Subject: Mecanum-wheeled radio-controlled car with a bead turret

Hello,

We sell outdoor and indoor action toys, and our dealers ask for a radio-controlled car on mecanum wheels with a turret that fires soaked gel beads. Children should be able to drive it in any direction, aim, shoot and puff water mist from the tail. It also needs lamps, sound, an aiming light and infrared hit sensing, so that two cars can play against each other. We plan 60,000 a year at a middle price, and cost matters in every piece.

Our carton leaves 320 x 230 x 260 mm for the car, whatever the turret's angle, and it should weigh no more than 1.6 kg. It should reach 1 m/s forwards and sideways on a level floor and climb a 10 degree ramp. One charge should give 25 minutes of hard play.

The beads are 7 to 8 mm across when soaked. The car should carry 200 of them, fire three a second and hit a target 5 m away, with less than 0.08 J in each bead. The barrel must rise from level to at least 20 degrees and stay there. Wet beads drip, and that must not stop the toy. The mist is plain water, at least 15 ml a filling.

The turret must come off by hand for rinsing, yet stay on when a child picks the car up by it. Cars get pushed off tables, so it should still drive after a fall of 0.85 m.

It must work with our 2.4 GHz handset and our 7.4 V lithium-ion charging lead, which ends in an XT30 plug. EN 71 and EN IEC 62115 apply, and the battery may only be reached with a tool.

Please send us a proposal.

Regards,
Product management

# The design

**What the wheels, the beads and the table edge ask for**

I calculate with 1.5 kg, the weight of the filled car. On the 10 degree ramp the weight pulls back with 1.5 x 9.81 x sin 10° = 2.6 N, and I allow a tenth of the weight, 1.5 N, for rolling drag. With 88 mm wheels that is 4.1 N x 0.044 m / 4 = 0.045 N m a wheel. The fall is the hard case: 1.5 x 9.81 x 0.85 = 12.5 J, possibly on one wheel. The launcher must handle soft, wet beads that differ by 1 mm, and water will run wherever they go.

**Aim by turning the car**

A slewing ring under the turret would need a seventh motor and a turning wire joint. The car already spins on the spot: at 1.6 m/s its wheels, 96 mm ahead of and 82 mm beside the middle, turn it at 1.6 / 0.178 = 9 rad/s. So the turret only tilts, between two ears on a pedestal, from -5 to +25 degrees.

The hull sits between the wheels, with a 192 mm wheelbase and a 164 mm track. Battery, speaker and switch lie low, the main board lies over the battery, and the mist tank is in the tail. The hull parts at axle height, so the axles drop into open notches.

**Wheels that roll round**

Each wheel has ten rollers at 45 degrees. A roller's outline is an arc of 80.5 mm radius, which follows the 88 mm rolling circle. About 8 degrees remain between one tread and the next, and there the wheel sinks by 44 x (1 - cos 4°) = 0.1 mm. Eight rollers of the same length would make that about 0.5 mm, which is felt as a rattle. The treads are soft TPE moulded over polycarbonate cores, as ABS ones would crack sooner in a fall, and turn on 2 mm steel pins. Two polycarbonate plates trap the pins, and their lobes stay 1.5 mm inside the rolling circle.

**One small motor to a wheel**

A 130 motor at 7.4 V runs free at 13,000 rpm and stalls at 1.5 A. That gives 7.4 / 1,361 x 1.5 = 8.2 mN m. Two gear stages of 11.4:1 would run at over 5 m/s and stall at about 0.076 N m, so the ramp would take 0.9 A. Three stages give 3.6 x 3.17 x 3 = 34:1, a free speed of 380 rpm or 1.75 m/s, and about 0.2 N m at stall. The running rating is 0.08 N m at 0.6 A, where each motor's resettable fuse sits.

At stall the last pair carries 0.2 / 0.0108 = 18.5 N. On acetal teeth of module 0.6 and 4.5 mm face that is about 23 MPa. A 5 mm steel axle would bend at about 350 N on its wheel. I take 6 mm, the most that fits beside the second gears, which bends at 350 x 1.2 x 1.2 x 1.2 = 600 N. It runs in acetal bushes. With the car standing, its outer bush carries about 11 N on 6 x 3.9 mm, or 0.5 MPa.

Two motors lie back to back in one case per axle, with every shaft in the joint face. One case moulding therefore serves four times.

**Shooting a soft bead**

Two spinning wheels set to grip a 7 mm bead would squeeze an 8 mm one by over 1 mm and could break it. I use air instead. A partly toothed gear draws a piston back and lets it go. The 15 mm bore and 20 mm stroke move 3.5 ml, against 2.7 ml in the 60 mm barrel. The spring, of 0.6 mm wire (0.14 N/mm), rises from 1.8 to about 4.6 N and gives a shot 3.2 N x 20 mm = 0.064 J. One of 0.7 mm wire and 78 mm free length would give 0.16 J, twice what a bead may carry, and an eye must not depend on the losses. Cocking takes 4.6 N x 9 mm = 0.041 N m; the 46:1 train gives 0.22 N m at the bridge's current limit. A pawl stops the spring from driving the train backward.

The hopper floor falls at 27 degrees, so 2 degrees remain toward the feed at full elevation, and a finger stirs the beads at each shot. Water leaves through a slot under the feed and drains ahead of a bulkhead and a dam, which keep it from the motor.

**Holding the barrel up**

The loaded turret, at most 0.4 kg and 45 mm off its axis, needs 0.18 N m. The drive is rated at 0.25 N m. A spur train would need current to hold the angle. A worm with a lead angle of 5.7 degrees does not run back while friction stays above tan 5.7° = 0.1, and then holds with the power off. A detent clutch, estimated to slip at 0.4 N m, protects the teeth when a child forces the barrel.

**A turret that lifts off**

A bayonet or latch would need a hidden trick and could break when the turret is knocked. Four pairs of 12 x 3 mm magnets pull about 10 N each, 40 N in all, against the 15 N of the whole car. Every magnet is shut in behind 1 mm of plastic. Two 12 mm spigots, 14 mm long, take side loads and wedge if the turret is tipped. Seven spring contacts carry power and signals.

**Mist without heat**

A heated fogger needs fluid and a hot element. A bought 16 mm piezo mesh disc makes mist from plain water at 1.5 W, fed by a wick.

**Shapes for 60,000 a year**

At this volume nearly all pieces are injection moulded. Hull, turret and cases are ABS with 1.5 to 2 mm walls and about 1 degree of draft; lenses, wheel plates and roller cores are polycarbonate; gears are acetal and the worm is nylon. Axles are headed from wire, hardened and plated. The cylinder is sawn from brass tube and the barrel from aluminium tube. All six motors are one type, and the same two cluster gears serve all six trains. Two lengths of tapping screw, 72 in all, hold most of it together.

**Wires**

The pack feeds the main board over 22 AWG wire through a switch and a 4 A resettable fuse. Motors have 26 AWG pairs and lamps 30 AWG. The turret's seven wires rise through the pedestal and loop at the tilt axis. Its supply is live only while the turret is seated.

**Building and opening it**

The lower drive case halves go into the tub, the meshed trains are laid in, and the upper halves close them. Speaker, switch, main board and mist unit follow. The top is held 70 mm above the tub while its leads are plugged in, then fixed with eight screws from below. Pods, wheels, battery and turret come last. A wheel comes off with one screw.

**Check against the brief**

- Size: met, 284 x 204 mm, and about 230 mm high at full elevation.
- Mass: open, estimated at 1.4 kg dry and 1.5 kg filled against 1.6 kg. The mounts that the fall calls for must be added and the car weighed.
- Speed: met forwards, about 1.6 m/s after drag; sideways to be tested.
- Ramp: met, 0.045 of 0.08 N m.
- Play time: met, 2 Ah / 3.8 A = 32 minutes with everything at its rating.
- Beads: met; 200 of 8 mm need about 90 ml, and the hopper holds about 110 ml.
- Three shots a second: the drive makes four; feeding at that rate is to be tested.
- Less than 0.08 J: met; the spring gives each shot 0.064 J, which leaves 0.016 J for its tolerance, so a bead stays below the limit even without losses.
- 5 m range: to be tested. At 25 degrees a 0.27 g bead must leave at 8 m/s, with 0.009 J, and somewhat faster to make up for air drag. Whether so weak a spring drives an 8 mm bead through the 7.5 mm barrel at that speed is still to be shown.
- Elevation: met, 25 degrees. Holding it is to be tested on a shaken car, as grease may bring the worm's friction below 0.1; it would then need a smaller lead angle.
- Dripping beads: drained; to be tested.
- Water: met, about 20 ml.
- Turret: met for lifting off by hand and for steady carrying with the grip over the pedestal. Rinsing isn't safe yet: nothing seals the motors and circuit board inside, so they need sealing, or the hopper must come out alone. Carrying by the barrel, which tips the joint, and jerks are to be tested.
- Fall of 0.85 m: missed. On one wheel the axle bends at about 600 N, and the roller cores may crack first. Even a flat fall from half a metre may bend the axles and is still to be tested: it puts 1.8 J on each wheel, which takes 6 mm of give if the force rises evenly to 600 N, and treads, plates and hull may not have that much. Before release the car needs rubber mounts that let the drive cases rise, and taller axle notches, at some cost in weight and money. The travel and stiffness of the mounts have to be worked out, and with them whether the axles must be thicker still, which would move the gears. Drop tests must show that the car still drives and that no magnet or pin comes loose. The model has neither the mounts nor the taller notches.
- Handset: to be tested; the main board's 2.4 GHz radio is still to be chosen.
- Charging lead: met; it fits the pack's XT30 connector. That lies behind the battery door, so every charge needs a screwdriver.
- Battery access: met, a captive screw.
- EN 71 and EN IEC 62115: to be tested. EN 71-1 limits how far small pieces may swell in water, and gel beads swell several times over, so the choice of beads must first be settled with you and a test house.
- Lamps, sound and aiming light: met; speaker, laser, head lamps and exhaust lamps are drawn and wired. The LEDs on the lamp boards and the turret board must still be drawn.
- Hit sensing: to be tested from ahead. The one receiver faces that way, so hits from behind need another.
- Cost: not costed.

Two more weak spots stay open. There is no suspension, so an uneven floor unloads a wheel and the car drifts; the new mounts must also let the axles follow the floor. No wheel has an encoder, so motors that run at unequal speeds also pull the car off its line; encoders or a gyro must be added to correct that.

design.py (build123d, millimetres) builds the pieces and their assembly, and ends with product, the parts list, where each made piece names the folder of its shop programs. Its other words: bodies: what moves as one, the first standing still; joins: how the copies of a body hold; joints: a tree, each at 0 in the pose drawn; stops: copies that meet at the end of a range; couples: gears, screws, belts and cables; followers: pushed along until they touch; rolls: how it runs on the floor; springs: their two ends; cables: drawn only; order: each copy with the way it comes from, and how far; show: about six seconds of the product at work; along: threaded on before the wire is fixed; limbs: a latch, tab or flap that bends as part of its piece; yearly: how many are made in a year; spec: the ratings, loads, sizes and flows of such a product; drives: what moves each axis; tools: tool points with their payload. Part 1 of 4:

FILE: design.py
"""Radio-controlled mecanum tank with a gel-bead turret and a mist exhaust. The nose points to -x, the left side is -y."""
import functools
import math

from build123d import *


PLAN, SIDE, END = Plane.XY, Plane.XZ, Plane.YZ  # sketch planes; their heights run up, to the left and to the tail
BOTH = (-1, 1)
UP, DOWN, BACK, AHEAD, LEFT, RIGHT = (0, 0, 1), (0, 0, -1), (1, 0, 0), (-1, 0, 0), (0, -1, 0), (0, 1, 0)


def polar(radius, angle, about=(0, 0)):
    return (about[0] + radius * math.cos(math.radians(angle)), about[1] + radius * math.sin(math.radians(angle)))


def rect(u0, u1, v0, v1, r=0):
    return [(u0, v0, r), (u1, v0, r), (u1, v1, r), (u0, v1, r)]


def around(centre, width, height, r=0):
    return rect(centre[0] - width / 2, centre[0] + width / 2, centre[1] - height / 2, centre[1] + height / 2, r)


def paired(half):
    """An outline and its mirror image across the second axis."""
    return [*half, *[(-p[0], *p[1:]) for p in half[::-1]]]


def row(count, pitch):
    return [(k - (count - 1) / 2) * pitch for k in range(count)]


def slope(angle):
    return math.tan(math.radians(angle))


# Moulding and fastening. Outlines are lists of corners (u, v) or (u, v, radius).
WALL, SHELL, THIN, RIB = 2.0, 1.8, 1.5, 1.2
DRAFT, FINE, LEAST = 1.0, 0.6, 0.55  # on walls; on ribs and bosses; in holes
SHUT_OFF, CREASE = 4, 30  # the lean where one half of a mould shuts on the other; walls that turn by more than that are rounded inside
GAP, LEAD_IN = 0.2, 0.5  # between mouldings that pass each other; the chamfer at a hole's mouth
SCREW_D, PILOT, CLEAR, BOSS, WELL, WELL_TUBE = 2.6, 2.2, 2.9, 5.4, 6.0, 8.6  # 2.6 mm tapping screws
SHORT_SCREW, LONG_SCREW, PILOT_DEPTH, SOCKET = 8, 12, 7.2, 1.0
PIN_D, GEAR_PIN, RUN, PINION_BORE = 2.0, 16, 0.2, 1.95  # ISO 2338 pins, the play of what turns on them and the press on a motor shaft
MOTOR_D, MOTOR_FLATS, MOTOR_LENGTH, MOTOR_SHAFT = 20, 15, 25, 9.5  # 130 can motor
MOTOR_NOSE, MOTOR_TAIL, TAG_SPAN, TAG_W, TAG_LENGTH = (6, 1.6), (10, 2), 15, 1.6, 2.5  # bearing bosses, and the solder tags on the end bell

# Wheels
AXLE_X, WHEEL_R, WHEEL_Y, WHEEL_HALF = 96, 44, 82, 20
ROLLERS, ROLLER_R, ROLLER_SKEW, ROLLER_HALF, ROLLER_PLAY, ROLLER_PIN = 10, 7.5, 45, 15.6, 0.4, 38
ROLLER_CIRCLE = WHEEL_R - ROLLER_R
ROLLER_CROWN = ROLLER_R + ROLLER_CIRCLE / math.sin(math.radians(ROLLER_SKEW)) ** 2  # a barrel with this outline rolls on the wheel's circle
ROLLER_END_R, ROLLER_RIM, ROLLER_CORE_R = ROLLER_R - ROLLER_CROWN + math.sqrt(ROLLER_CROWN ** 2 - ROLLER_HALF ** 2), 1.8, 3.2
GROOVES, GROOVE_W, GROOVE_DEPTH, GROOVE_SPAN = 8, 2.0, 0.8, (1.0, 11.0)
HUB_SKIRT, HUB_R, HUB_SHOULDER, DISH_R, DISH_FLOOR_R, SPOKES = 8.5, 42.5, 9.5, 26, 23, 5
HUB_SCREWS = [polar(10, a) for a in (0, 120, 240)]
HUB_PEG, HUB_SPIGOT, HUB_SPIGOT_LENGTH = (-10, 0), 7, 1.6
CAP_R, CAP_RIM, CAP_TOP, CAP_WELL = 15.5, 12.5, 15, 5.6
AXLE_D, AXLE_HEX, AXLE_HEAD, AXLE_END, AXLE_SCREW, AXLE_THREAD, AXLE_DRILL = 6, 6, 12, 26.5, 2.5, 7.5, (2.05, 9)

# Gears as (module, teeth, profile shift)
PINION, FIRST_WHEEL, FIRST_PINION = (0.5, 10, 0.3), (0.5, 36, -0.3), (0.5, 12, 0.3)
SECOND_WHEEL, SECOND_PINION, OUTPUT_WHEEL = (0.5, 38, -0.3), (0.6, 12, 0.3), (0.6, 36, -0.3)
SECTOR_WHEEL, SECTOR, TILT_WHEEL = (0.6, 48, -0.3), (1.0, 18, 0), (0.6, 54, -0.3)
PRESSURE_ANGLE, BACKLASH, FACES, FACE_GAP = 20, 0.12, (3.0, 3.5, 4.5), 0.5
SECOND_LAYER, THIRD_LAYER = FACES[0] + FACE_GAP, FACES[0] + FACES[1] + 2 * FACE_GAP
GATE_NOTCH = 0.5
STACK, PINION_FACE = THIRD_LAYER + FACES[2], 4
WORM_D, WORM_LENGTH, WORM_FROM, WORM_MESH = 5, 13, 2, 10.5  # pitch diameter; places from the motor's face


def centres(a, b):
    return a[0] * (a[1] + b[1]) / 2


# Drive case; x runs from the axle toward the motors
SECOND_X = centres(OUTPUT_WHEEL, SECOND_PINION)
FIRST_X = SECOND_X + centres(SECOND_WHEEL, FIRST_PINION)
MOTOR_X = FIRST_X + centres(FIRST_WHEEL, PINION)
CASE_Y, MOTOR_Y, STACK_Y, PIN_Y = (27.3, 48.7), 29.3, 32, 30
CASE_SIDE = [(-13.9, 3), (-13.3, -13.6, 12), (8, -13.6), (33, -11.8, 6), (44, -5, 3), (44.3, 3)]
CASE_LUGS, LUG, LUG_D = [(x, s * y) for x, y in ((-17.6, 32), (48, 36.5)) for s in BOTH], 3, 7
BUSH_D, BUSH_LENGTH, BUSH_FLANGE, BEARING_WALL = 9, 3.5, (10.6, 1), 3.5

# Hull
SEAM, DECK, HULL_Y, HULL_END = WHEEL_R, 90, 55, 126
UPPER_SIDE = [(HULL_END + 0.9, 26), (HULL_END - 1.2, 67.5, 29), (33, DECK), (-20, DECK), (-20, 26)]
LOWER_SIDE = [(HULL_END + 0.9, 62), (HULL_END - 1.4, 15, 28), (88, 15, 28), (42, 37), (-20, 37), (-20, 62)]
SIDE_CHAMFER = [(50, 0), (56, 6)]  # crowns: (distance from the middle, drop below the side outline)
FRONT_CROWN, CHIN_CROWN = [(22, 5.5), (30, 0), *SIDE_CHAMFER], [(15, 0.5), (22, 5.5), (30, 0), *SIDE_CHAMFER]
REAR_CROWN = [(42, 2.5), (45, 0), *SIDE_CHAMFER]
REAR_STEP, REAR_STEP_Z = rect(68.5, 140, -44, 44), (83, 71.6)
OCTAGON = paired([(21, -44.5), (41, -22.5), (41, 22.5), (21, 44.5)])
SADDLE_Z, SADDLE_TOP, TONGUE_X, TONGUE_Y = 86, 93, 15, 33
TOWER_Y, TOWER_X, TOWER_Z = 22.5, (70, 119.5), (21, 76)
LAMP_BAR, LAMP_BAR_TOP, LAMP_Z, LAMP_YS, LAMP_D = rect(-47, -31, -28, 28, 3), 91, 85.9, (-20, -10, 10, 20), 5
FINS, FIN_PITCH = 11, 3.6
FIN_SIDE = [(-113.5, 59), (-113, 65, 1.5), (-62, 80.5, 1), (-58, 78), (-100, 66)]
NUB_SIDE, NUB_YS = [(-119, SEAM), (-124.5, SEAM), (-124.2, 51, 2), (-119, 51.5)], (-9, 0, 9)
NOSE_LIP = [(-118, -22), (-120.4, -22), (-125.5, -15), (-125.5, 15), (-120.4, 22), (-118, 22)]
DECK_STEP, DECK_STEP_TOP, DECK_SEAM_X = rect(42, 53, -21, 21, 2), 85, 54
DECK_RIB, DECK_RIB_Y = [(41.8, 84), (41.9, 86.2), (55.5, 85.7, 4), (62, 80.2), (60, 79.5)], 21
SHOULDER_FOOT, SHOULDER_TOP = [(26, 39), (32, 38), (56, 47.5), (55, 50), (26, 52.6)], [(26.3, 49), (27, 48.8), (29, 50), (28.9, 51.6), (26.3, 52.4)]  # behind each pod
SHOULDER_Z, FACET_X, FACET_DROP = (83, 92.3), (31, 39), 17  # the hull's upper edge widens into a facet from the pods on
VISOR = rect(-48.8, -45, -27, 27, 1)
BAR_X, BAR_Y, FRONT_BAR, REAR_BAR = (118, 130), (29, 58), 2.5, (4.2, 1.5)  # the rear bars lie below and above the seam
BODY_SCREWS = [(a * x, b * y, z) for x, y, z in ((116, 43, 46), (33, 48, 72)) for a in BOTH for b in BOTH]  # x, y, height of the joint
BODY_FITS = (BOSS + 0.2, CLEAR), (BOSS + 1, 3.4)  # socket and screw hole: the two left middle posts locate the top, and the others allow for shrinkage
POD_BAY_X, POD_BAY_Y, POD_BAY_Z = (-24, 19), 46, 54
LEAD_HOLE, LEAD_SLOT, BATTERY_HOLE = 8, (8, 5.4), rect(2.5, 9, -31, -19, 1)  # these pass a JST PH-2 plug, 5.8 x 4.5, and an XT30, 10.2 x 5.2
BELLY, BELLY_Z = rect(-70, 70, -43.5, 43.5), 30
BAY, BAY_TOP = rect(-35, 9.5, -37, 37, 2), 52
DOOR_HOOKS, HOOK_X, HOOK_W, HOOK_REACH = (-22, 22), -37.5, 10, 3
DOOR_SCREW, DOOR_THREAD, INSERT, RETAINER = (14.5, -8), (2.5, 8), (3.5, 4), (5, 0.5)  # a captive M2.5 screw in a brass insert
PACK_SIZE, PACK_X = (37, 69, 19), -16  # two 18650 cells side by side
PLUG_SIZE, PLUG_AT, PLUG_PITCH = (5.2, 20.5, 10.2), (6.8, 4), 5  # XT30 pair, unplugged for charging
SPEAKER_AT, SPEAKER_D, SPEAKER_HEIGHT, SPEAKER_SPAN = (29, 15), 28, 6.5, 36
SWITCH_AT, SWITCH_SPAN, SWITCH_Z, SWITCH_THROW = (29, -23), 19, 39, 3
BOARD, MAIN_BOARD, MAIN_BOARD_AT, MAIN_BOARD_Z = 1.6, (56, 76), (-10, 0), 61
MAIN_HOLES = [(-20, -33), (12, 33)]
MIST_BOARD, MIST_BOARD_AT, MIST_BOARD_Z, MIST_HOLES = (22, 40), (56, 0), 72.5, [(0, -16), (0, 16)]
LAMP_BOARD = rect(-4, 18, -6, 6, 1)  # about its screw
MAIN_SOCKETS = {"battery": (22.3, -29), "switch": (22.3, -18.5), "rear left motor": (23.5, -5), "rear right motor": (23.5, 3), "speaker": (23.5, 13),
                "front left motor": (-23.5, -4), "front right motor": (-23.5, 4), "front lamps": (-23.5, -21), "hit sensor": (-23.5, -12),
                "mist": (23.5, 23), "turret": (2, 0), "left pod": (3, -33.5), "right pod": (20, 33.5)}
MIST_SOCKETS = {"supply": (6.5, -6), "disc": (6.5, 3), "lamps": (6.5, 11)}
TURRET_SOCKETS = {"supply": (-11.5, 0), "tilt": (-11.5, 12.5), "launcher": (-11.5, -12.5), "left lamp": (-5, 14.5), "right lamp": (-5, -14.5), "sight": (1.5, -14.5),
                  "emitter": (1.5, 14.5)}
LAMP_PADS, LAMP_PITCH, LED_LEADS = 15.5, 3.6, (1.25, 4)
MAGNET, MAGNETS, MAGNET_SKIN = (12, 3), [(a * 23, b * 17.5) for a in BOTH for b in BOTH], 1  # each is shut in behind a wall
SPIGOTS, SPIGOT_D, SPIGOT_LENGTH = [(0, s * 21.5) for s in BOTH], 12, 14  # the turret lifts straight off, but a knock that tips it wedges these
CONTACT, CONTACT_AT, CONTACT_SLOT = (5, 22.5), (-6, 0), 17  # seven spring contacts at 2.54 mm; the slot passes their block endwise, or a JST PH-7 plug

# Side pods; heights count outward from the middle
POD_SIDE = [(-30, 92.5, 4), (22, 92.5, 4), (29.5, 76, 8), (30, 61, 8), (22, 41, 20), (14, 29, 7), (-30, 29, 14)]
POD_UPPER, POD_LOWER, POD_STEP, POD_RIM = 60.5, 66, 69, 44.8
POD_SECTION = [(20, 96), (54, 96), (POD_UPPER, 89, 6), (POD_UPPER, POD_STEP + 1), (POD_LOWER, POD_STEP - 0.5, 1), (POD_LOWER, 39, 8), (59, 25), (20, 25)]
POD_WINDOW = [(-18, 71, 1), (15, 71, 1), (15, 79.5, 2), (11, 84, 3), (-18, 84, 3)]
POD_PANEL = [(-20, 70), (-19, 42, 4), (3, 42, 3), (11, 60, 3), (11, 70)]
POD_BAR_XS, POD_BAR_W, POD_LENS_Y = (-11.5, -1.5, 8.5), 7, 57.5
POD_LAMP_AT, POD_LAMP_Y, POD_RAIL_TOP = (-1.5, 62), 52.5, 72  # the lamp stands in rails on the hull
POD_TOP_SCREWS, POD_FOOT_SCREW = [(-9, 38.5), (9, 38.5)], (-8, 49)
SEAM_W, SEAM_DEPTH = 0.7, 0.4  # engraved panel lines

# Mist unit
PANEL, PANEL_TOP, PANEL_RIBS, PANEL_PITCH, PANEL_RIB_TOP = rect(71, 123, -23, 23, 4), 80.5, 11, 3.4, 83
PANEL_SCREWS, PANEL_SEAT = [(79, 13), (110, -13)], 72
FILLER_AT, FILLER_D, FILLER_BORE, FILLER_TOP, PLUG_RING_X = (92, 0), 10, 7, 84.5, 136.5
TAIL_FACE, EXHAUST_Z, EXHAUST_HOLE, EXHAUST_D, EXHAUST_TIP, EXHAUST_RIBS = (126.5, 123.5), 43, 35, 29, 130, 30
TANK_X, TANK_SECTION, TANK_FLANGE = (75, 111), rect(-12, 12, 36.5, 68, 3), 113
TANK_SCREWS, TANK_FEET, TANK_FOOT_Z = [(-16.3, 57.5), (16.3, 28.5)], [(84, -17), (84, 17)], 40
PIEZO, SEAT_D, SEAT_X, WICK_D, WICK_LENGTH, DISC_LEAD_Z = (16, 0.8), 20, (113, 116.5), 7, 40, 43.5  # 16 mm mesh disc
EXHAUST_LAMPS, EXHAUST_FLANGE = [(s * 15.6, 48.5) for s in BOTH], (117.9, 119.7)
EXHAUST_SCREW_X = EXHAUST_FLANGE[1] + 2 * SCREW_D - LONG_SCREW  # under their heads

# Pedestal and tilt axis
PEDESTAL_TOP, PIVOT, TILT_RANGE = 99, (6, 120), (-5, 25)
EAR_Y, EAR_FOOT, EAR_FOOT_Y, EAR_FOOT_TOP, EAR_LEDGE, EAR_BEVEL = (28.5, 38), (-19.5, 20), 42, 104, 112, 1.2
LEAD_COLLAR = 2.3  # keeps water on the pedestal out of the contacts
EAR_SIDE = [(-19.3, 97), (-17.5, 108), (-1, 128, 5), (17, 128, 4.5), (18.6, 97)]
TRUNNION_D, TRUNNION_FLATS, TRUNNION_END, PIVOT_HEAD, TILT_HUB = 8, 6.4, 21, (12.5, 10.5), 12
CROSS_SCREW_Y = sum(EAR_Y) / 2  # pins each trunnion from below, inside its ear
STOP_ANGLES, STOP_Y, STOP_TOP = (262, 278), (6, 8.4), 17.4  # two posts under the turret's belly, about the pivot

# Turret; side outlines at their distances from the middle
HOOD_Y, LOWER_Y, HOOD_Z, FLOOR_Z, HOOD_BACK = 31, 28, 135, 114.5, 59.5
HOOD_TIERS = [  # the hood is one moulding with each turret half, and straight between these tiers
    (0, [(-45.5, HOOD_Z, 3), (-54, 146, 6), (-54, 195.5, 16), (-22, 208.5, 60), (25, 211, 200), (75.5, 210, 2), (77.5, 202, 3), (HOOD_BACK, 184, 4), (HOOD_BACK, HOOD_Z)]),
    (16, [(-43, 135.2, 3), (-52, 146, 6), (-52, 195, 16), (-22, 207.7, 60), (25, 210, 200), (74.5, 209, 2), (76.3, 201.2, 3), (59.3, 184.2, 4), (59.3, 135.2)]),
    (25, [(-41.5, 135.3, 3), (-50.5, 146, 6), (-50.5, 193, 15), (-22, 204, 60), (25, 205.5, 200), (72, 204.5, 2), (73.5, 198.7, 3), (59.1, 184.3, 4), (59.1, 135.3)]),
    (30, [(-39.5, 135.5, 3), (-48.5, 146, 6), (-48.5, 186.5, 11), (-22, 196, 50), (25, 199, 200), (67.5, 199, 1.5), (69, 194.5, 2), (59, 184.5, 4), (59, 135.5)]),
]
LOWER_TIERS = [(0, rect(-45, 58.5, FLOOR_Z, 150, 2)), (26.5, rect(-43.5, 58, FLOOR_Z + 0.4, 150, 2))]
LOWER_SEAM, BELLY_R, CABLE_SLOT = 44, 19.5, (220, 263, 5)  # the slot runs between two angles about the pivot
BORE_Z, SIGHT_Z, PORT_Z, MUZZLE_X = 153.5, 172, 135, (-107, -117)
SHROUD = paired([(10.3, 142, 10), (13.5, 183, 12)])
SHROUD_RIB, PORT_BOSS, PORT_X, PORT_D, PORT_COLLAR = rect(-76, -45, 160, 168, 3.9), paired([(8, 126.5, 7.5), (9, 148)]), -53, 9, (12, 2)
TAIL_X, TAIL_TIP, TAIL_LENS_Z, TAIL_OVAL = 97, 106, 174, (30, 16.6, 0.8)
TAIL_ROOT = [(16, 147, 3), (25.5, 156, 4), (25.5, 188.3, 4)]  # half sections
TAIL_END = [(12.5, 157, 3), (23.5, 168, 4), (23.5, 187.7, 4)]
TAIL_FRONT = [(11.5, 165.5, 5), (15.5, 170.5, 6), (15.5, 182.5, 7)]
TAIL_PANEL = rect(57, 72, 160, 178, 2.5)
CHIN_SIDE, CHIN_Y, CHIN_RECESS, CHIN_RECESS_Y = [(50, 115.5), (64.5, 115.5, 2), (71, 156), (50, 156)], 15, [(63, 121), (75, 120.5), (75, 148), (63.5, 147.5)], (7, 12.5)
DISC_AT, DISC_R, DISC_Y, LENS_R, BUTTON_R = (-7, 163.5), 19.5, (40, 44.5), 13, 7.5
DISC_SCREWS, DISC_LAMP_AT, DISC_LAMP_Y = [polar(15.6, a) for a in (45, 225)], (0, -7), 37.5
BAND_RIBS, BAND_PITCH = 5, 2.4
CHEEK, CHEEK_HEIGHT = [(5, -18), (54, -8.5, 4), (54, 8.5, 4), (5, 18)], 8.5  # about the disc's centre
CHEEK_SLITS, CHEEK_SCREW, CHEEK_PEGS = [(26.5, 8), (32, 7), (37.5, 6)], (45, 0), [(22.5, -8.5), (22.5, 8.5)]
LID_OPENING, LID_Y, LID_Z, LID_TRAVEL, LID_RIB_TOP = (28, 52), (10.5, 13.3), 204.8, 20, 214
LID_GUIDE_X = 15.5  # a web that the opening lid enters before it leaves the catch's web
CATCH_ROOT, CATCH_X, CATCH_W, CATCH_BUMP = 32.2, 45, 1.5, 1.1  # the lid's sprung finger
TURRET_SCREWS = [(-35.5, 123), (50, 123), (-18, 190), (48, 193)]
CAP_SCREWS, TONGUE = [(-98, 163), (88, 163)], 2  # through the tongues of the muzzle and tail caps
TURRET_BOARD, TURRET_BOARD_AT, TURRET_BOARD_Z = (32, 42), (77, 0), 172
FUNNEL_Z, FUNNEL_SLOPE, BOWL_X, BOWL_Y = 180, TILT_RANGE[1] + 2, -42.9, 24.6  # the floor still falls to the throat at full elevation
FUNNEL_RIM = [(-51.2, 3), (-49.6, 16), (-47.6, 25), (-45.8, 28.8), (37, 28.8), (52.3, 23.2)]  # it follows the hood
SLOT_COLLAR, DAM_X, DAM_TOP, DRAIN = 2.5, -27, 119.1, (3.6, 2.5)  # water leaves by a weep slot in the feed tee and drains ahead of the motor

# Launcher
FEED_X, BORE_D, FREE_BORE, THROAT_D, BARREL_D, BARREL_X = -36.2, 7.5, 8.2, 8.6, 9, (-107, -47)  # for 7 to 8 mm beads
TEE_D, TEE_X, TEE_TOP, NECK_D, NOZZLE_D, SLEEVE_LENGTH, SLEEVE_LIP = 12, (-54, -29), 161, 11.4, 7.8, 6, (3.4, 1.5)
CYLINDER_D, CYLINDER_WALL, CYLINDER_X, SPOUT_D, SPOUT_BORE, SPOUT_TIP = 16, 0.5, (-15.5, 12.3), 5.65, 3, -31.6
PISTON_RING, RING_FLOAT, RING_PORT = (12.1, 1.6), 0.2, 2.4  # unsqueezed over its groove's floor; air from two ports in the head blows it out against the bore
NOZZLE_RING, NOZZLE_RING_X, NOZZLE_GLAND = (4, 1), -29.8, 0.83  # about 12 % squeeze and 1 N of drag with the nozzle home; both rings and the gears run in silicone grease
BUFFER_RING, BUFFER_STROKE, HEAD_STOP = (7.5, 2.5), 1.1, (1, 2.4)  # the piston lands on a rubber ring in the cylinder's head; the head's stops, their height over the bore and thickness
PISTON_X, PISTON_D, PISTON_BORE, PISTON_STROKE, RACK_DROP, RACK_TEETH, SECTOR_TEETH = (-13, 26), 10.4, 7.2, 21.5, 6, (0, 2, 3, 4), 5
SECTOR_AT = (20, BORE_Z - RACK_DROP - SECTOR[0] * SECTOR[1] / 2)
SECTOR_Y, SECTOR_PIN, SECTOR_REST, CAM_R, CAM_D, CAM_LENGTH, CAM_LEAD = (-2.5, 9.6), (3, 28), 170, 6.2, 3, 3.8, 11
CAM_DWELL = 40  # the cam is an arc of so many degrees, which holds the nozzle back until the bead has dropped
GUN_SECOND = polar(centres(SECTOR_WHEEL, SECOND_PINION), 190, SECTOR_AT)
GUN_FIRST = polar(centres(SECOND_WHEEL, FIRST_PINION), 180, GUN_SECOND)
GUN_MOTOR, GUN_MOTOR_Y = polar(centres(FIRST_WHEEL, PINION), 200, GUN_FIRST), 13
GUN_STACK_Y = SECTOR_Y[1] + STACK
GUN_BACK, GUN_TOP, GUN_NOSE, GUN_DEPTHS = 51, 164.4, TEE_TOP - THIN - GAP, (10.8, 20.3, 24.8, 13.7)
GUIDE_D, GUIDE_HEAD, GUIDE_SCREW = 7, (6.6, 5.4), (GUN_BACK + 3.3, BORE_Z)  # spring and guide go in from behind, once the case is shut
GUN_SIDE = [(-47, GUN_NOSE, 2), (-29.2, GUN_NOSE), (-19, GUN_TOP), (GUN_BACK, GUN_TOP, 2), (GUN_BACK, 141, 2), (37.3, 141), (37.3, 121.2, 16), (-8, 121.2), (-11, 119.6), (-30.3, 119.6, 4), (-30.3, 140),
            (-47, 145, 2)]
GUN_GEARS = [(37.3, 121.2, 16), (37.3, 155.8, 16), (8, 155.8), (-6, 147.5), (-20, 147.5), (-20, 121.2)]
GUN_FRONT = [(1.6, 123.5, 9), (1.6, 147.5, 10), (-30.3, 147.5, 6), (-30.3, 119.6, 4), (-11, 119.6)]
PAWL_AT, PAWL_Y, PAWL_ANGLE, PAWL_STUB, RATCHET, RATCHET_DEPTH = (8.3, 126.3), (5.3, 8.9), 195, 2.4, range(-230, -109, 30), 1
PAWL_SPRING_X, PAWL_SPRING_Z, PAWL_PEG, STIRRER_W, STIRRER_TOP = 2.3, (125.5, 130.5), (2.2, 3.5), 1.6, 174
GUN_MOUNTS, GUN_SCREWS, GUN_LUGS = [(47, 168), (44, 137.2), (-34, 133.5)], [(10, 168), (35.3, 123.2)], (2, 4, 7.5)
GUN_LUG_W, GUN_LUG_REACH, GUN_LUG_ANGLES = 7.8, 5.6, (270, 90, 0, 270, 135)  # where each mount's and each screw's lug runs into the wall
SLIDE_Y, SLIDE_Z, SLIDE_X, SLIDE_STROKE, NOZZLE_TIP = (6.8, 9.05), (143, 148.6), (-28.95, 27), 9.8, -41.8
MAIN_SPRING, RETURN_SPRING, PAWL_SPRING = (6.5, 0.6, 40, 72), (3.6, 0.35, 27, 34.5), (3, 0.25, 5, 7)  # outside diameter, wire, active coils, free length

# Tilt gearing
TILT_SECOND = polar(centres(TILT_WHEEL, SECOND_PINION), 35, PIVOT)
TILT_FIRST = polar(centres(SECOND_WHEEL, FIRST_PINION), 50, TILT_SECOND)
TILT_MOTOR = (TILT_FIRST[0] - WORM_MESH, TILT_FIRST[1] + FIRST_WHEEL[0] * (FIRST_WHEEL[1] / 2 + FIRST_WHEEL[2]) + WORM_D / 2)
TILT_STACK_Y, TILT_SHOULDER = 23.1, 22
GATE_PAD_R = 8.7  # a rib on the tilt wheel's sleeve takes the gate, outside the shoulder that the sleeve runs on
CLUTCH_R, CLUTCH_NOTCHES, CLUTCH_DEPTH, CLUTCH_FACE = 12.5, 36, 0.6, 3  # 29 degree ramps; it slips either way at 0.4 N m, before the teeth give
CLUTCH_PAIRS, ARM_ANGLES, ARM_W, ARM_SLOT = 3, (8, 50, 55.5), 1.55, 1.1  # an arm's root, tooth and end; the other arm of each pair is its mirror image
TILT_MOTOR_Y = TILT_STACK_Y - FACES[0] / 2


def moved_in(points, inset):
    """The corners of an outline that lies inset inside the given one."""
    corners = [Vector(p[0], p[1]) for p in points]
    way = math.copysign(1, sum(a.cross(b).Z for a, b in zip(corners, corners[1:] + corners[:1])))
    moved = []
    for k, corner in enumerate(corners):
        a, b = (corner - corners[k - 1]).normalized(), (corners[(k + 1) % len(corners)] - corner).normalized()
        corner += Vector(0, 0, way).cross(a + b) * (inset / (1 + a.dot(b)))
        r = points[k][2] if len(points[k]) > 2 else 0
        moved.append((corner.X, corner.Y, max(r - inset * math.copysign(1, way * a.cross(b).Z), 0.6) if r and inset else r))
    return moved[::int(way)]


def outline(points, plane=PLAN, height=0, inset=0):
    """A sketch of straight lines and corner radii."""
    points, turns = moved_in(points, inset), []
    corners = [Vector(p[0], p[1]) for p in points]
    for k, corner in enumerate(corners):
        a, b = (corner - corners[k - 1]).normalized(), (corners[(k + 1) % len(corners)] - corner).normalized()
        r, half = points[k][2], math.radians(a.get_angle(b)) / 2
        turns.append((corner - a * r * math.tan(half), corner + (b - a).normalized() * (r / math.cos(half) - r), corner + b * r * math.tan(half)) if r else (corner,))
    edges = []
    for turn, following in zip(turns, turns[1:] + turns[:1]):
        edges += [Edge.make_three_point_arc(*turn)] if len(turn) > 1 else []
        edges += [Edge.make_line(turn[-1], following[0])] if (turn[-1] - following[0]).length > 1e-6 else []
    return Face(Wire(edges)).moved(plane.offset(height).location)


def facing(plane, start, end):
    way = math.copysign(1, end - start)
    return Plane(plane.origin + plane.z_dir * start, plane.x_dir, plane.z_dir * way), way


def block(points, plane, start, end, draft=DRAFT, inset=0):
    """An outline extruded from start to end, narrowing by the draft."""
    base, way = facing(plane, start, end)
    face, rise = outline([(p[0], way * p[1], *p[2:]) for p in points], inset=inset), (0, 0, abs(end - start))
    return (Solid.extrude_taper(face, rise, draft) if draft else Solid.extrude(face, rise)).moved(base.location)


def peg(at, plane, d, start, end, draft=FINE):
    """A round boss or hole of diameter d at its end, wider toward its start by the draft."""
    base, way = facing(plane, start, end)
    base, length = Plane(base.from_local_coords((at[0], way * at[1], 0)), base.x_dir, base.z_dir), abs(end - start)
    return Solid.make_cone(d / 2 + length * slope(draft), d / 2, length, base) if draft else Solid.make_cylinder(d / 2, length, base)


def rod(at, plane, d, start, end):
    return peg(at, plane, d, start, end, 0)


def hole(at, plane, d, mouth, end):
    """A cored hole of diameter d at its end."""
    return peg(at, plane, d, mouth, end, LEAST)


def pilot(at, plane, mouth, end):
    """The hole for a tapping screw."""
    return hole(at, plane, PILOT - 2 * abs(end - mouth) * slope(LEAST), mouth, end)


def lead_in(at, plane, d, mouth, way):
    """The chamfer of a hole that runs that way from its mouth."""
    return peg(at, plane, d - 0.2, mouth, mouth + way * (LEAD_IN + 0.1), 45)


def box(x0, x1, y0, y1, z0, z1):
    return block(rect(x0, x1, y0, y1), PLAN, z0, z1, 0)


def turned(points, inset=0):
    return Solid.revolve(outline(points, SIDE, 0, inset), 360, Axis.Z)


def lofted(plane, tiers):
    """A ruled loft through (height, outline, inset)."""
    return Solid.make_loft([outline(points, plane, height, inset).outer_wire() for height, points, inset in tiers], ruled=True)


def common(a, b):
    return a.intersect(b).solids()[0]


def pad(*solids):
    add(list(solids))


def pocket(*solids):
    add(list(solids), mode=Mode.SUBTRACT)


def creases(solid):
    """The sharp outer edges of a solid."""
    sides, found = {}, []
    for face in solid.faces():
        for edge in face.edges():
            sides.setdefault(edge, []).append(face)
    for edge, faces in sides.items():
        at = edge.position_at(0.5)
        a, b = faces[0].normal_at(at), faces[-1].normal_at(at)
        if a.get_angle(b) > CREASE and not solid.is_inside(at + (a - b).normalized() * 0.05):
            found.append(edge)
    return found


def coved(hollow, wall, mouth=DOWN, where=lambda at: True):
    """A shell's hollow, rounded so that the walls meet in a radius of half their thickness; it stays sharp at its mouth. Without a wall it stays as it is."""
    if not wall:
        return hollow
    solid = hollow.solids()[0]
    rim = solid.faces().sort_by(Axis((0, 0, 0), mouth))[-1].edges()
    return solid.fillet(wall / 2, [edge for edge in creases(solid) if edge not in rim and where(edge @ 0.5)])


def groove(points, plane, face, inset=0):
    """An engraved line along an outline, on the face at that height."""
    return block(points, plane, face + 1, face - SEAM_DEPTH, 0, inset).cut(block(points, plane, face + 2, face - 1, 0, inset + SEAM_W))


def slot(at, way, start, end):
    """An open slot for a screw, which runs from at toward the angle way."""
    r = CLEAR / 2
    return block([(-r, -r, r - 0.05), (12, -r - GAP), (12, r + GAP), (-r, r, r - 0.05)], PLAN, start, end, 0).moved(Pos(*at) * Rot(0, 0, way))


def gear_outline(gear, teeth=None, height=0):
    """Involute teeth with one tooth on +x; teeth lists those that a sector keeps. The backlash comes off the wheels."""
    module, count, shift = gear
    pitch_r, pressure = module * count / 2, math.radians(PRESSURE_ANGLE)
    base_r, root_r = pitch_r * math.cos(pressure), pitch_r + module * (shift - 1.25)
    tip_r = pitch_r + module * (shift + (0.85 if shift > 0 else 1))
    thickness = module * (math.pi / 2 + 2 * shift * math.tan(pressure)) - (0 if shift > 0 else BACKLASH)

    def half(r):
        angle = math.acos(min(base_r / r, 1))
        return math.degrees(thickness / 2 / pitch_r + math.tan(pressure) - pressure - math.tan(angle) + angle)

    def point(r, angle):
        return Vector(*polar(r, angle), height)

    low = max(base_r, root_r)
    flank, places, edges = (low, (low + tip_r) / 2, tip_r), [k * 360 / count for k in teeth or range(count)], []
    for at, following in zip(places, places[1:] + [places[0] + 360]):
        edges += [Edge.make_three_point_arc(*[point(r, at + s * half(r)) for r in flank]) for s in BOTH]
        edges += [Edge.make_line(point(root_r, at + s * half(low)), point(low, at + s * half(low))) for s in BOTH if low > root_r]
        edges.append(Edge.make_line(*[point(tip_r, at + s * half(tip_r)) for s in BOTH]))
        edges.append(Edge.make_three_point_arc(*[point(root_r, a) for a in (at + half(low), (at + following) / 2, following - half(low))]))
    face = Face(Wire.combine(edges)[0])
    return face if face.normal_at().Z > 0 else -face


def can_section(play=0):
    """Across a 130 motor: round, with two flats."""
    r, flat = MOTOR_D / 2 + play, MOTOR_FLATS / 2 + play
    x = math.sqrt(r * r - flat * flat)
    return Face(Wire([Edge.make_line((-x, -flat), (x, -flat)), Edge.make_three_point_arc((x, -flat), (r, 0), (x, flat)), Edge.make_line((x, flat), (-x, flat)),
                      Edge.make_three_point_arc((-x, flat), (-r, 0), (-x, -flat))]))


def hexagon(across_flats):
    return [polar(across_flats / math.sqrt(3), 60 * k) for k in range(6)]


ORIGIN = (0, 0)


# Wheels. Their axis is z, and rollers of the right hand lean from +y toward +z.

def along_roller(s, t):
    """A point s along the roller's axis and t across it, as (tangential, axial)."""
    return polar(t, ROLLER_SKEW + 90, polar(s, ROLLER_SKEW))


def roller_notch():
    seat = ROLLER_HALF + ROLLER_PLAY / 2
    return block([along_roller(seat, -8), along_roller(seat, ROLLER_END_R + 1), along_roller(ROLLER_HALF / 2, ROLLER_R + 0.3), along_roller(0, ROLLER_R + 0.6)], END,
                 ROLLER_CIRCLE - ROLLER_R, HUB_R + 2, 0)


@functools.cache
def hub_rim():
    """What both hub plates share: the dish, and ten lobes whose open slots trap the roller pins."""
    seat, pin_end, pin_r = ROLLER_HALF + ROLLER_PLAY / 2, ROLLER_PIN / 2 + 0.1, PIN_D / 2 + 0.04
    section = [(0, 0), (DISH_FLOOR_R + WALL - 0.3, 0), (DISH_R + WALL - 0.3, WHEEL_HALF - WALL, 0.6), (HUB_R - 3.1, WHEEL_HALF - WALL, HUB_SHOULDER - WALL),
               (HUB_R - WALL, HUB_SKIRT), (HUB_R, HUB_SKIRT),
               (HUB_R - 1.3, WHEEL_HALF, HUB_SHOULDER), (DISH_R, WHEEL_HALF, 1.5), (DISH_FLOOR_R, WALL, 1), (0, WALL)]
    pin_slot = [along_roller(pin_end, -pin_r), along_roller(pin_end, pin_r), along_roller(seat - 3, pin_r)]
    pin_slot += [(pin_slot[2][0] - 0.1, 4), (pin_slot[0][0] + 0.15, 4)]
    lug = common(block(rect(ROLLER_CIRCLE - 2.4, HUB_R, 8, 16.5), PLAN, WHEEL_HALF - 1, HUB_SKIRT),
                 turned([(30, 0), (HUB_R, 0), (HUB_R - 2.2, WHEEL_HALF - 1, HUB_SHOULDER - 1), (30, WHEEL_HALF - 1)]))
    with BuildPart() as rim:
        revolve(outline(section, SIDE), Axis.Z)
        with PolarLocations(0, ROLLERS):
            pad(lug)
        with PolarLocations(0, ROLLERS):
            pocket(roller_notch(), common(block(pin_slot, END, 30, HUB_R, 0), block(around((ROLLER_CIRCLE, 0), 2 * pin_r + 0.2, 50), PLAN, 3, WHEEL_HALF, LEAST)))
    return rim.part


def hub_spoke(inner_r, top):
    return common(block(rect(inner_r, DISH_R, -0.8, 0.8), PLAN, 1, top, FINE),
                  block([(inner_r - 1, 0), (inner_r - 1, 4), (DISH_R - 0.3, top - 1), (DISH_FLOOR_R + 1, 0)], SIDE, -2, 2, 0))


@functools.cache
def make_right_outer_hub():
    with BuildPart() as hub:
        add(hub_rim())
        with PolarLocations(0, SPOKES, 36):
            pad(hub_spoke(CAP_R + 0.8, WHEEL_HALF - 2))
        pad(*[peg(at, PLAN, BOSS, 1, PILOT_DEPTH + 0.6) for at in HUB_SCREWS])
        pocket(*[pilot(at, PLAN, 0, PILOT_DEPTH + 1) for at in HUB_SCREWS], rod(ORIGIN, PLAN, HUB_SPIGOT + 0.1, -1, 3), rod(HUB_PEG, PLAN, 3.1, -1, 3))
    return hub.part


@functools.cache
def make_right_inner_hub():
    with BuildPart() as hub:
        add(hub_rim())
        pad(peg(ORIGIN, PLAN, AXLE_HEX + 4.4, 1, WALL + AXLE_HEAD), peg(ORIGIN, PLAN, HUB_SPIGOT - 0.1, 1, -HUB_SPIGOT_LENGTH), peg(HUB_PEG, PLAN, 2.9, 1, -HUB_SPIGOT_LENGTH))
        pocket(block(hexagon(AXLE_HEX + 0.3), PLAN, WALL + AXLE_HEAD, WALL, 0.5), rod(ORIGIN, PLAN, CLEAR, -2, 3), *[rod(at, PLAN, CLEAR, -1, 3) for at in HUB_SCREWS])
    return hub.part


def mirrored(part):
    with BuildPart() as other:
        add(part)
        mirror(about=SIDE, mode=Mode.REPLACE)
    return other.part


def make_left_outer_hub():
    return mirrored(make_right_outer_hub())


def make_left_inner_hub():
    return mirrored(make_right_inner_hub())


def make_hub_cap():
    well, floor = CAP_WELL / 2, 2 * WALL
    section = [(CLEAR / 2, WALL), (well + 1.5, WALL), (well + 1.7, CAP_TOP - THIN - 0.2, THIN / 2), (CAP_R - THIN - 0.3, CAP_RIM - THIN + 0.2, THIN / 2),
               (CAP_R - THIN, WALL), (CAP_R, WALL), (CAP_R - 0.3, CAP_RIM, 1), (well + 0.2, CAP_TOP), (well, floor), (CLEAR / 2, floor)]
    with BuildPart() as cap:
        revolve(outline(section, SIDE), Axis.Z)
        with PolarLocations(0, SPOKES, 36):
            pocket(block([(well + 1.5, CAP_TOP + 1), (well + 1.5, CAP_TOP - 0.5), (CAP_R, CAP_RIM - 0.3), (CAP_R, CAP_TOP + 1)], SIDE, -SEAM_W / 2, SEAM_W / 2, 0))
    return cap.part


def barrel_line(drop, half):
    """The roller's outline, which follows the wheel's rolling circle."""
    return [(ROLLER_R - drop - ROLLER_CROWN + math.sqrt(ROLLER_CROWN ** 2 - s * s), 0, s) for s in (-half, 0, half)]


def make_roller_core():
    """Its hard ends fall away inside the rolling circle, so that only the sleeve touches the floor."""
    neck, bore = ROLLER_HALF - ROLLER_RIM, (PIN_D + RUN) / 2
    half = [(bore + 0.04, ROLLER_HALF), (ROLLER_END_R - 0.25, ROLLER_HALF, 1.2), (barrel_line(0, neck)[0][0], neck), (ROLLER_CORE_R, neck - 0.2)]
    with BuildPart() as core:
        revolve(outline([*half, *[(p[0], -p[1], *p[2:]) for p in half[::-1]], (bore, 0)], SIDE), Axis.Z)
    return core.part


def make_roller_sleeve():
    neck = ROLLER_HALF - ROLLER_RIM
    tread, floor = barrel_line(0, neck), barrel_line(GROOVE_DEPTH, neck)
    bore = Wire.make_polygon([tread[2], (ROLLER_CORE_R, 0, neck - 0.2), (ROLLER_CORE_R, 0, 0.2 - neck), tread[0]], close=False)
    section = Face(Wire([Edge.make_three_point_arc(*tread), *bore.edges()]))
    strip = Face(Wire([Edge.make_three_point_arc(*floor), *Wire.make_polygon([floor[2], (ROLLER_R + 1, 0, neck), (ROLLER_R + 1, 0, -neck), floor[0]], close=False).edges()]))
    flutes = [common(Solid.extrude(strip.moved(Pos(0, -GROOVE_W / 2, 0)), (0, GROOVE_W, 0)), box(0, 10, -2, 2, s * GROOVE_SPAN[0], s * GROOVE_SPAN[1])) for s in BOTH]
    with BuildPart() as sleeve:
        revolve(section, Axis.Z)
        with PolarLocations(0, GROOVES, 180 / GROOVES):
            pocket(*flutes)
    return sleeve.part


# Gearing. Every gear stands on z = 0.

def make_pinion():
    with BuildPart() as gear:
        extrude(gear_outline(PINION), PINION_FACE)
        pocket(rod(ORIGIN, PLAN, PINION_BORE, -1, PINION_FACE + 1))
    return gear.part


def cluster(wheel, pinion, wheel_face, pinion_face):
    length = wheel_face + FACE_GAP + pinion_face
    with BuildPart() as gear:
        extrude(gear_outline(wheel), wheel_face)
        pocket(turned([(2.8, -1), (2.8, 0), (3, wheel_face - THIN), (6.6, wheel_face - THIN), (6.8, 0), (6.8, -1)]))
        extrude(gear_outline(pinion, height=wheel_face), length - wheel_face)
        pocket(rod(ORIGIN, PLAN, PIN_D + RUN / 2, -1, length + 1))
    return gear.part


def make_first_cluster():
    return cluster(FIRST_WHEEL, FIRST_PINION, *FACES[:2])


def make_second_cluster():
    """All of its wheel's face runs close to the case, so a notch in the hub sinks the gate."""
    with BuildPart() as gear:
        add(cluster(SECOND_WHEEL, SECOND_PINION, *FACES[1:]))
        pocket(block(rect(0, 4, -1.2, 1.2), PLAN, 0, GATE_NOTCH, 15))
    return gear.part


def make_output_gear():
    with BuildPart() as gear:
        extrude(gear_outline(OUTPUT_WHEEL), FACES[2])
        pocket(turned([(4.4, -1), (4.4, 0), (4.6, FACES[2] - WALL), (8.2, FACES[2] - WALL), (8.4, 0), (8.4, -1)]))
        pad(peg(ORIGIN, PLAN, AXLE_D + 2.4, FACES[2], STACK))
        pocket(rod(ORIGIN, PLAN, AXLE_D - 0.08, -1, STACK + 1))
    return gear.part


AXLE_SHANK = WHEEL_Y - WALL - AXLE_HEAD - AXLE_END


def make_axle():
    """The head stands on z = 0; the shank is knurled under the output gear."""
    with BuildPart() as axle:
        extrude(outline(hexagon(AXLE_HEX)), AXLE_HEAD)
        revolve(outline([(0, 0), (AXLE_HEX / 2 - 0.1, 0), (AXLE_D / 2, -2), (AXLE_D / 2, 0.4 - AXLE_SHANK), (AXLE_D / 2 - 0.4, -AXLE_SHANK), (0, -AXLE_SHANK)], SIDE), Axis.Z)
        pocket(rod(ORIGIN, PLAN, AXLE_SCREW, AXLE_HEAD, AXLE_HEAD - AXLE_THREAD), rod(ORIGIN, PLAN, AXLE_DRILL[0], AXLE_HEAD, AXLE_HEAD - AXLE_DRILL[1]))
    return axle.part


def make_bush():
    bore, r, (flange_d, flange) = (AXLE_D + 0.12) / 2, BUSH_D / 2, BUSH_FLANGE
    with BuildPart() as bush:
        revolve(outline([(bore, 0.3 - flange), (bore + 0.3, -flange), (flange_d / 2, -flange), (flange_d / 2, 0), (r, 0), (r, BUSH_LENGTH - 0.5), (r - 0.5, BUSH_LENGTH),
                         (bore + 0.3, BUSH_LENGTH), (bore, BUSH_LENGTH - 0.3)], SIDE), Axis.Z)
    return bush.part


def gear_chamber(side, inset, from_y, to_y):
    return common(block(CASE_SIDE, SIDE, -side * (from_y - 1), -side * (to_y + 1), 0, inset), block(rect(-20, 50, side * from_y, side * to_y), PLAN, 1 if inset else 0, -20, FINE))


def motor_pocket(play, from_y, to_y):
    can = Solid.extrude(can_section(play).moved(Plane((MOTOR_X, -40, 0), (1, 0, 0), (0, 1, 0)).location), (0, 80, 0))
    return common(can, block(rect(0, 60, from_y, to_y), PLAN, 0, -20, FINE))


def case_notches():
    """The seats of the bushes, and the way out for the motor leads."""
    return [*[rod(ORIGIN, SIDE, BUSH_D + 0.04, s * (CASE_Y[0] - 1), s * (CASE_Y[1] + 1)) for s in BOTH], rod(ORIGIN, END, 5, MOTOR_X, MOTOR_X + 15)]


def tag_room():
    """Between the two end bells: for tags and solder joints, and through the floor for the suppression capacitors."""
    back, half = MOTOR_Y - MOTOR_LENGTH, MOTOR_D / 2 - 0.6
    return [block(rect(MOTOR_X - half, MOTOR_X + half, -back, back), PLAN, 0, -2 * TAG_W), block(around((MOTOR_X, 0), 9, 5, 1), PLAN, 0, -MOTOR_D / 2)]


def make_drive_case():
    """Half of one axle's case: two motors back to back, each with its own train. Every shaft lies in the joint face, z = 0."""
    inner, outer, back = CASE_Y[0] + BEARING_WALL, CASE_Y[1] - BEARING_WALL, MOTOR_Y - MOTOR_LENGTH
    saddles = [(0, BUSH_D + 3, outer, CASE_Y[1]), (FIRST_X, 4.2, CASE_Y[0], STACK_Y - 0.3), (FIRST_X, 4.2, STACK_Y + THIRD_LAYER - GAP, CASE_Y[1]),
               (SECOND_X, 4.2, CASE_Y[0], STACK_Y + SECOND_LAYER - 0.3), (SECOND_X, 4.2, STACK_Y + STACK + 0.3, CASE_Y[1])]
    with BuildPart() as case:
        pad(motor_pocket(THIN + 0.1, -inner, inner), *[gear_chamber(s, 0, *CASE_Y) for s in BOTH])
        pad(*[block(around((x, y), LUG_D + 1.6, LUG_D, 3), PLAN, 0, -LUG) for x, y in CASE_LUGS])
        for s in BOTH:
            posts = [block(rect(x - w / 2, x + w / 2, s * y0, s * y1), PLAN, -15, 2, FINE, -15 * slope(FINE)) for x, w, y0, y1 in saddles]
            pocket(gear_chamber(s, THIN, inner, CASE_Y[1] - THIN).cut(*posts), motor_pocket(0.1, s * (back - 0.15), s * (MOTOR_Y + 0.15)))
            pocket(rod((MOTOR_X, 0), SIDE, MOTOR_NOSE[0] + 0.1, -s * back, -s * (inner + 1)),
                   *[rod((x, 0), SIDE, PIN_D + 0.04, -s * (PIN_Y - GAP), -s * (PIN_Y + GEAR_PIN + GAP)) for x in (FIRST_X, SECOND_X)])
        pocket(motor_pocket(0.1, 1.3 - back, back - 1.3), rod((MOTOR_X, 0), SIDE, MOTOR_TAIL[0] + 0.2, -back, back), *tag_room(), *case_notches())
        pocket(*[rod(at, PLAN, CLEAR, 1, -LUG - 1) for at in CASE_LUGS])
    return case.part


# Hull

def hull_end(side_outline, crown, end, inset):
    """The nose (end = -1) or tail half of a shell: its side outline, lowered across the width as the crown says."""
    across = moved_in([*paired([(y, -drop) for y, drop in crown] + [(crown[-1][0], -40)])], inset)
    points = [(end * p[0], *p[1:]) for p in side_outline]
    return lofted(SIDE, [(y, points, -rise) for y, rise, _ in sorted(across) if rise > -30])


def within_sides(shape, way, inset):
    start = SEAM - way * bool(inset)
    return common(shape, block(rect(-140, 140, -HULL_Y, HULL_Y), PLAN, start, SEAM + way * 55, DRAFT, inset - slope(DRAFT) * bool(inset)))


def tower(start, top, inset, front):
    return block(rect(front, TOWER_X[1] + 10, -TOWER_Y, TOWER_Y, 3), PLAN, start, top, FINE, inset)


def tail_opening():
    return block(rect(TOWER_X[1], 150, -TOWER_Y - 0.3, TOWER_Y + 0.3), PLAN, 10, 85, 0)

def side_facet(end, side, inset):
    """What is cut off the hull's upper edge; it starts from a point beside the pod. Inside, it leaves the roof in a radius."""
    (x0, z0, *_), (x1, z1) = UPPER_SIDE[1:3]
    edge = SIDE_CHAMFER[0][0] - inset

    def section(x, drop):
        z = z1 + (z0 - z1) * (x - x1) / (x0 - x1) - 0.2 * inset
        fall, roof = drop * 5 / 3, z - 0.82 * inset
        corner = edge + 10 * (z + 0.1 - roof) / (fall + 0.1)
        top = [(edge - 1, z + 5), (edge - 1, roof), (corner, roof, inset / 2)] if inset else [(edge, z + 0.1)]
        return end * x, [(side * y, *rest) for y, *rest in (*top, (edge + 10, z - fall), (edge + 10, z + 5))], 0
    return lofted(END, [section(FACET_X[0], 5), section(FACET_X[1], FACET_DROP), section(HULL_END + 5, FACET_DROP / 2)])


@functools.cache
def upper_skin(inset=0):
    start, seat = SEAM - bool(inset), SADDLE_Z - inset
    lamp_bar = block(LAMP_BAR, PLAN, 75, LAMP_BAR_TOP - inset, DRAFT, inset)
    lamp_seats = block(around((LAMP_BAR[0][0], 0), 5 * WALL, 2 * max(LAMP_YS) + LAMP_D + 2), PLAN, 75, LAMP_BAR_TOP)
    with BuildPart() as skin:
        pad(hull_end(UPPER_SIDE, REAR_CROWN, 1, inset), hull_end(UPPER_SIDE, FRONT_CROWN, -1, inset))
        add(coved(within_sides(skin.part, 1, inset), inset, where=lambda at: abs(at.X) > UPPER_SIDE[2][0] or abs(at.Y) > POD_BAY_Y), mode=Mode.REPLACE)
        pocket(block(REAR_STEP, PLAN, REAR_STEP_Z[0], REAR_STEP_Z[1] - inset, 15, -inset))
        add(coved(skin.part, inset, where=lambda at: DECK_SEAM_X < at.X < TOWER_X[0] and abs(at.Y) < TOWER_Y), mode=Mode.REPLACE)
        pocket(*[side_facet(e, s, inset) for e in BOTH for s in BOTH])
        pad(block(OCTAGON, PLAN, 75, seat, DRAFT, inset + 0.3), coved(tower(start, TOWER_Z[1] - inset, inset, TOWER_X[0]), inset))
        pocket(block(OCTAGON, PLAN, SADDLE_TOP, seat, DRAFT, -0.4 - inset), block(rect(*POD_BAY_X, -70, 70), PLAN, SADDLE_TOP, seat, DRAFT, -0.3 - inset))
        pocket(*[block(rect(*POD_BAY_X, s * (POD_BAY_Y - 0.6), s * 70, 2), PLAN, SADDLE_TOP, POD_BAY_Z - inset, DRAFT, -inset) for s in BOTH])
        pad(coved(lamp_bar, inset), common(lamp_bar, lamp_seats))
        add(coved(skin.part, inset, where=lambda at: abs(at.Y) > SIDE_CHAMFER[0][0] and POD_BAY_X[0] - 2 < at.X < POD_BAY_X[1] + 2 and at.Z < POD_BAY_Z), mode=Mode.REPLACE)
    return skin.part


@functools.cache
def lower_skin(inset=0):
    start = SEAM + bool(inset)
    with BuildPart() as skin:
        pad(hull_end(LOWER_SIDE, REAR_CROWN, 1, inset), hull_end(LOWER_SIDE, CHIN_CROWN, -1, inset))
        add(within_sides(skin.part, -1, inset), mode=Mode.REPLACE)
        pad(block(BELLY, PLAN, start, BELLY_Z + inset, 3, inset), tower(start, TOWER_Z[0] + inset, inset, 100))
    return skin.part


def bumper_bars(end, height):
    return [block(rect(end * BAR_X[0], end * BAR_X[1], s * BAR_Y[0], s * BAR_Y[1], 1.5), PLAN, SEAM, SEAM + height, 5) for s in BOTH]


def axle_notches():
    return [rod((e * AXLE_X, SEAM), SIDE, AXLE_D + 1.2, s * 50, s * 60) for e in BOTH for s in BOTH]


def offset_by(at, by):
    return (at[0] + by[0], at[1] + by[1])


def pod_draft(y):
    """How far the pod's walls have leaned in at y."""
    return (y - TONGUE_Y) * slope(FINE)


POD_SEAT = POD_SIDE[0][1] - WALL - pod_draft(POD_RIM)
SADDLE_SCREWS = [(x, s * y) for s in BOTH for x, y in POD_TOP_SCREWS]
POD_FOOT = POD_SIDE[5][1] + WALL + pod_draft(POD_FOOT_SCREW[1])
POD_LEADS = [(POD_LAMP_AT[0] + 13.5, s * (POD_BAY_Y + 3.3)) for s in BOTH]
DRIVE_LUGS = [(e * (AXLE_X - x), y) for e in BOTH for x, y in CASE_LUGS]
SPEAKER_SCREWS = [offset_by(SPEAKER_AT, (0, s * SPEAKER_SPAN / 2)) for s in BOTH]
SWITCH_SCREWS = [offset_by(SWITCH_AT, (0, s * SWITCH_SPAN / 2)) for s in BOTH]
BELLY_FLOOR = BELLY_Z + WALL
INSERT_Z = BELLY_FLOOR + RETAINER[1] + GAP
MAGNET_ZS = (SADDLE_TOP - MAGNET_SKIN - MAGNET[1], SADDLE_TOP + MAGNET_SKIN)  # in the saddle, in the pedestal
SPIGOT_END, SPIGOT_TUBE = SADDLE_TOP - SPIGOT_LENGTH, SPIGOT_D + GAP + 2 * THIN


def contact_slot(start, end):
    return block(around(CONTACT_AT, CONTACT[0] + 0.1, CONTACT_SLOT, 0.5), PLAN, start, end, 0)


def lamp_holes():
    return [rod((y, LAMP_Z), END, LAMP_D + 0.1, LAMP_BAR[0][0] - 2, LAMP_BAR[0][0] + 4) for y in (0, *LAMP_YS)]


def panel_wells():
    return [peg(at, PLAN, BOSS + 0.3, TOWER_Z[1] + 1, PANEL_SEAT) for at in PANEL_SCREWS]


def lamp_rails(side):
    """Two grooved posts in a pod's bay; the lamp board slides down into them."""
    (x, z), half, y = POD_LAMP_AT, LAMP_BOARD[2][1], side * (POD_LAMP_Y - BOARD / 2)
    seat = block(around((x, y), 2 * half + GAP, BOARD + GAP), PLAN, z + LAMP_BOARD[0][0], POD_RAIL_TOP + 1, -LEAST)
    return [block(rect(x + e * (half - 1), x + e * (half + 1.6), side * (POD_BAY_Y - 1), side * (POD_LAMP_Y + 1.6)), PLAN, POD_BAY_Z - 1, POD_RAIL_TOP, FINE).cut(seat) for e in BOTH]


def deck_details():
    """A pointed shoulder behind each pod, and a rib on each side of the step behind the saddle."""
    shoulders = [lofted(PLAN, [(z, [(x, s * y) for x, y in points], 0) for z, points in zip(SHOULDER_Z, (SHOULDER_FOOT, SHOULDER_TOP))]) for s in BOTH]
    ribs = [common(block(DECK_RIB, SIDE, -30, 30, 0), block(around((50, s * DECK_RIB_Y), 30, 1.8), PLAN, 79, DECK, 2)) for s in BOTH]
    return shoulders + ribs


def deck_seams():
    under = upper_skin().moved(Pos(0, 0, -SEAM_DEPTH))
    return [box(DECK_SEAM_X, DECK_SEAM_X + SEAM_W, s * (DECK_RIB_Y + 1.5), s * REAR_CROWN[1][0], 80, DECK).cut(under) for s in BOTH]


def make_upper_body():
    mist_screws = [offset_by(MIST_BOARD_AT, at) for at in MIST_HOLES]
    bosses = [*[peg((x, y), PLAN, BOSS, SADDLE_TOP, z) for x, y, z in BODY_SCREWS], *[peg(at, PLAN, BOSS, SADDLE_TOP, SADDLE_Z - PILOT_DEPTH) for at in SADDLE_SCREWS],
              *[peg(at, PLAN, BOSS, SADDLE_TOP, MIST_BOARD_Z + BOARD) for at in mist_screws], *[peg(at, PLAN, WELL_TUBE, TOWER_Z[1], PANEL_SEAT - WALL) for at in PANEL_SCREWS]]
    fins = [common(block(FIN_SIDE, SIDE, y - 2, y + 2, 0), block(rect(-120, -50, -y - 1.05, -y + 1.05), PLAN, 55, 85, FINE)) for y in row(FINS, FIN_PITCH)]
    nubs = [common(block(NUB_SIDE, SIDE, y - 3, y + 3, 0), block(rect(-130, -110, -y - 2.1, -y + 2.1), PLAN, SEAM, 55, 3)) for y in NUB_YS]
    with BuildPart() as body:
        add(upper_skin())
        pad(*bumper_bars(-1, FRONT_BAR), *bumper_bars(1, REAR_BAR[1]), *fins, *nubs, block(NOSE_LIP, PLAN, SEAM, SEAM + THIN), block(DECK_STEP, PLAN, 80, DECK_STEP_TOP, 10))
        pad(*deck_details(), block(VISOR, PLAN, LAMP_BAR_TOP - THIN, LAMP_BAR_TOP, 10), *[peg(at, PLAN, 4, SADDLE_Z - 1, MAGNET_ZS[0] - 0.1) for at in MAGNETS])
        pocket(upper_skin(WALL).cut(*bosses), *deck_seams())
        pad(*lamp_rails(-1), *lamp_rails(1))
        pocket(tail_opening(), *axle_notches(), *lamp_holes(), rod(FILLER_AT, PLAN, FILLER_D + 1, TOWER_Z[1] - 3, TOWER_Z[1] + 1), contact_slot(SADDLE_Z - 3, SADDLE_Z + 1))
        pocket(*[pilot((x, y), PLAN, z, z + (10 if abs(x) > AXLE_X else 13)) for x, y, z in BODY_SCREWS],
               *[pilot(at, PLAN, SADDLE_Z - PILOT_DEPTH, SADDLE_Z) for at in SADDLE_SCREWS],
               *[pilot(at, PLAN, MIST_BOARD_Z + BOARD, MIST_BOARD_Z + BOARD + PILOT_DEPTH) for at in mist_screws],
               *[block(around(at, *LEAD_SLOT, 1), PLAN, POD_BAY_Z - 3, POD_BAY_Z + 1, 0) for at in POD_LEADS],
               *[rod(at, PLAN, SPIGOT_TUBE + 2 * GAP, SADDLE_Z - 3, SADDLE_Z + 1) for at in SPIGOTS])
        pocket(*panel_wells(), *[rod(at, PLAN, CLEAR, PANEL_SEAT - 3, PANEL_SEAT + 1) for at in PANEL_SCREWS])
    return body.part


def saddle_skin(inset=0):
    tongues = [block(rect(-TONGUE_X - 0.5, TONGUE_X + 0.5, s * (TONGUE_Y - 0.5), s * 60), PLAN, SADDLE_TOP + 1, POD_SEAT - inset, DRAFT, -inset) for s in BOTH]
    return block(OCTAGON, PLAN, SADDLE_Z - bool(inset), SADDLE_TOP - inset, DRAFT, inset - 0.1).cut(*tongues)


def lamp_bar_notch():
    return block(LAMP_BAR, PLAN, SADDLE_Z - 1, SADDLE_TOP - SHELL, SHUT_OFF, -0.35)


def spigot_sockets():
    return [hole(at, PLAN, SPIGOT_D + GAP, SADDLE_TOP, SPIGOT_END - GAP) for at in SPIGOTS]
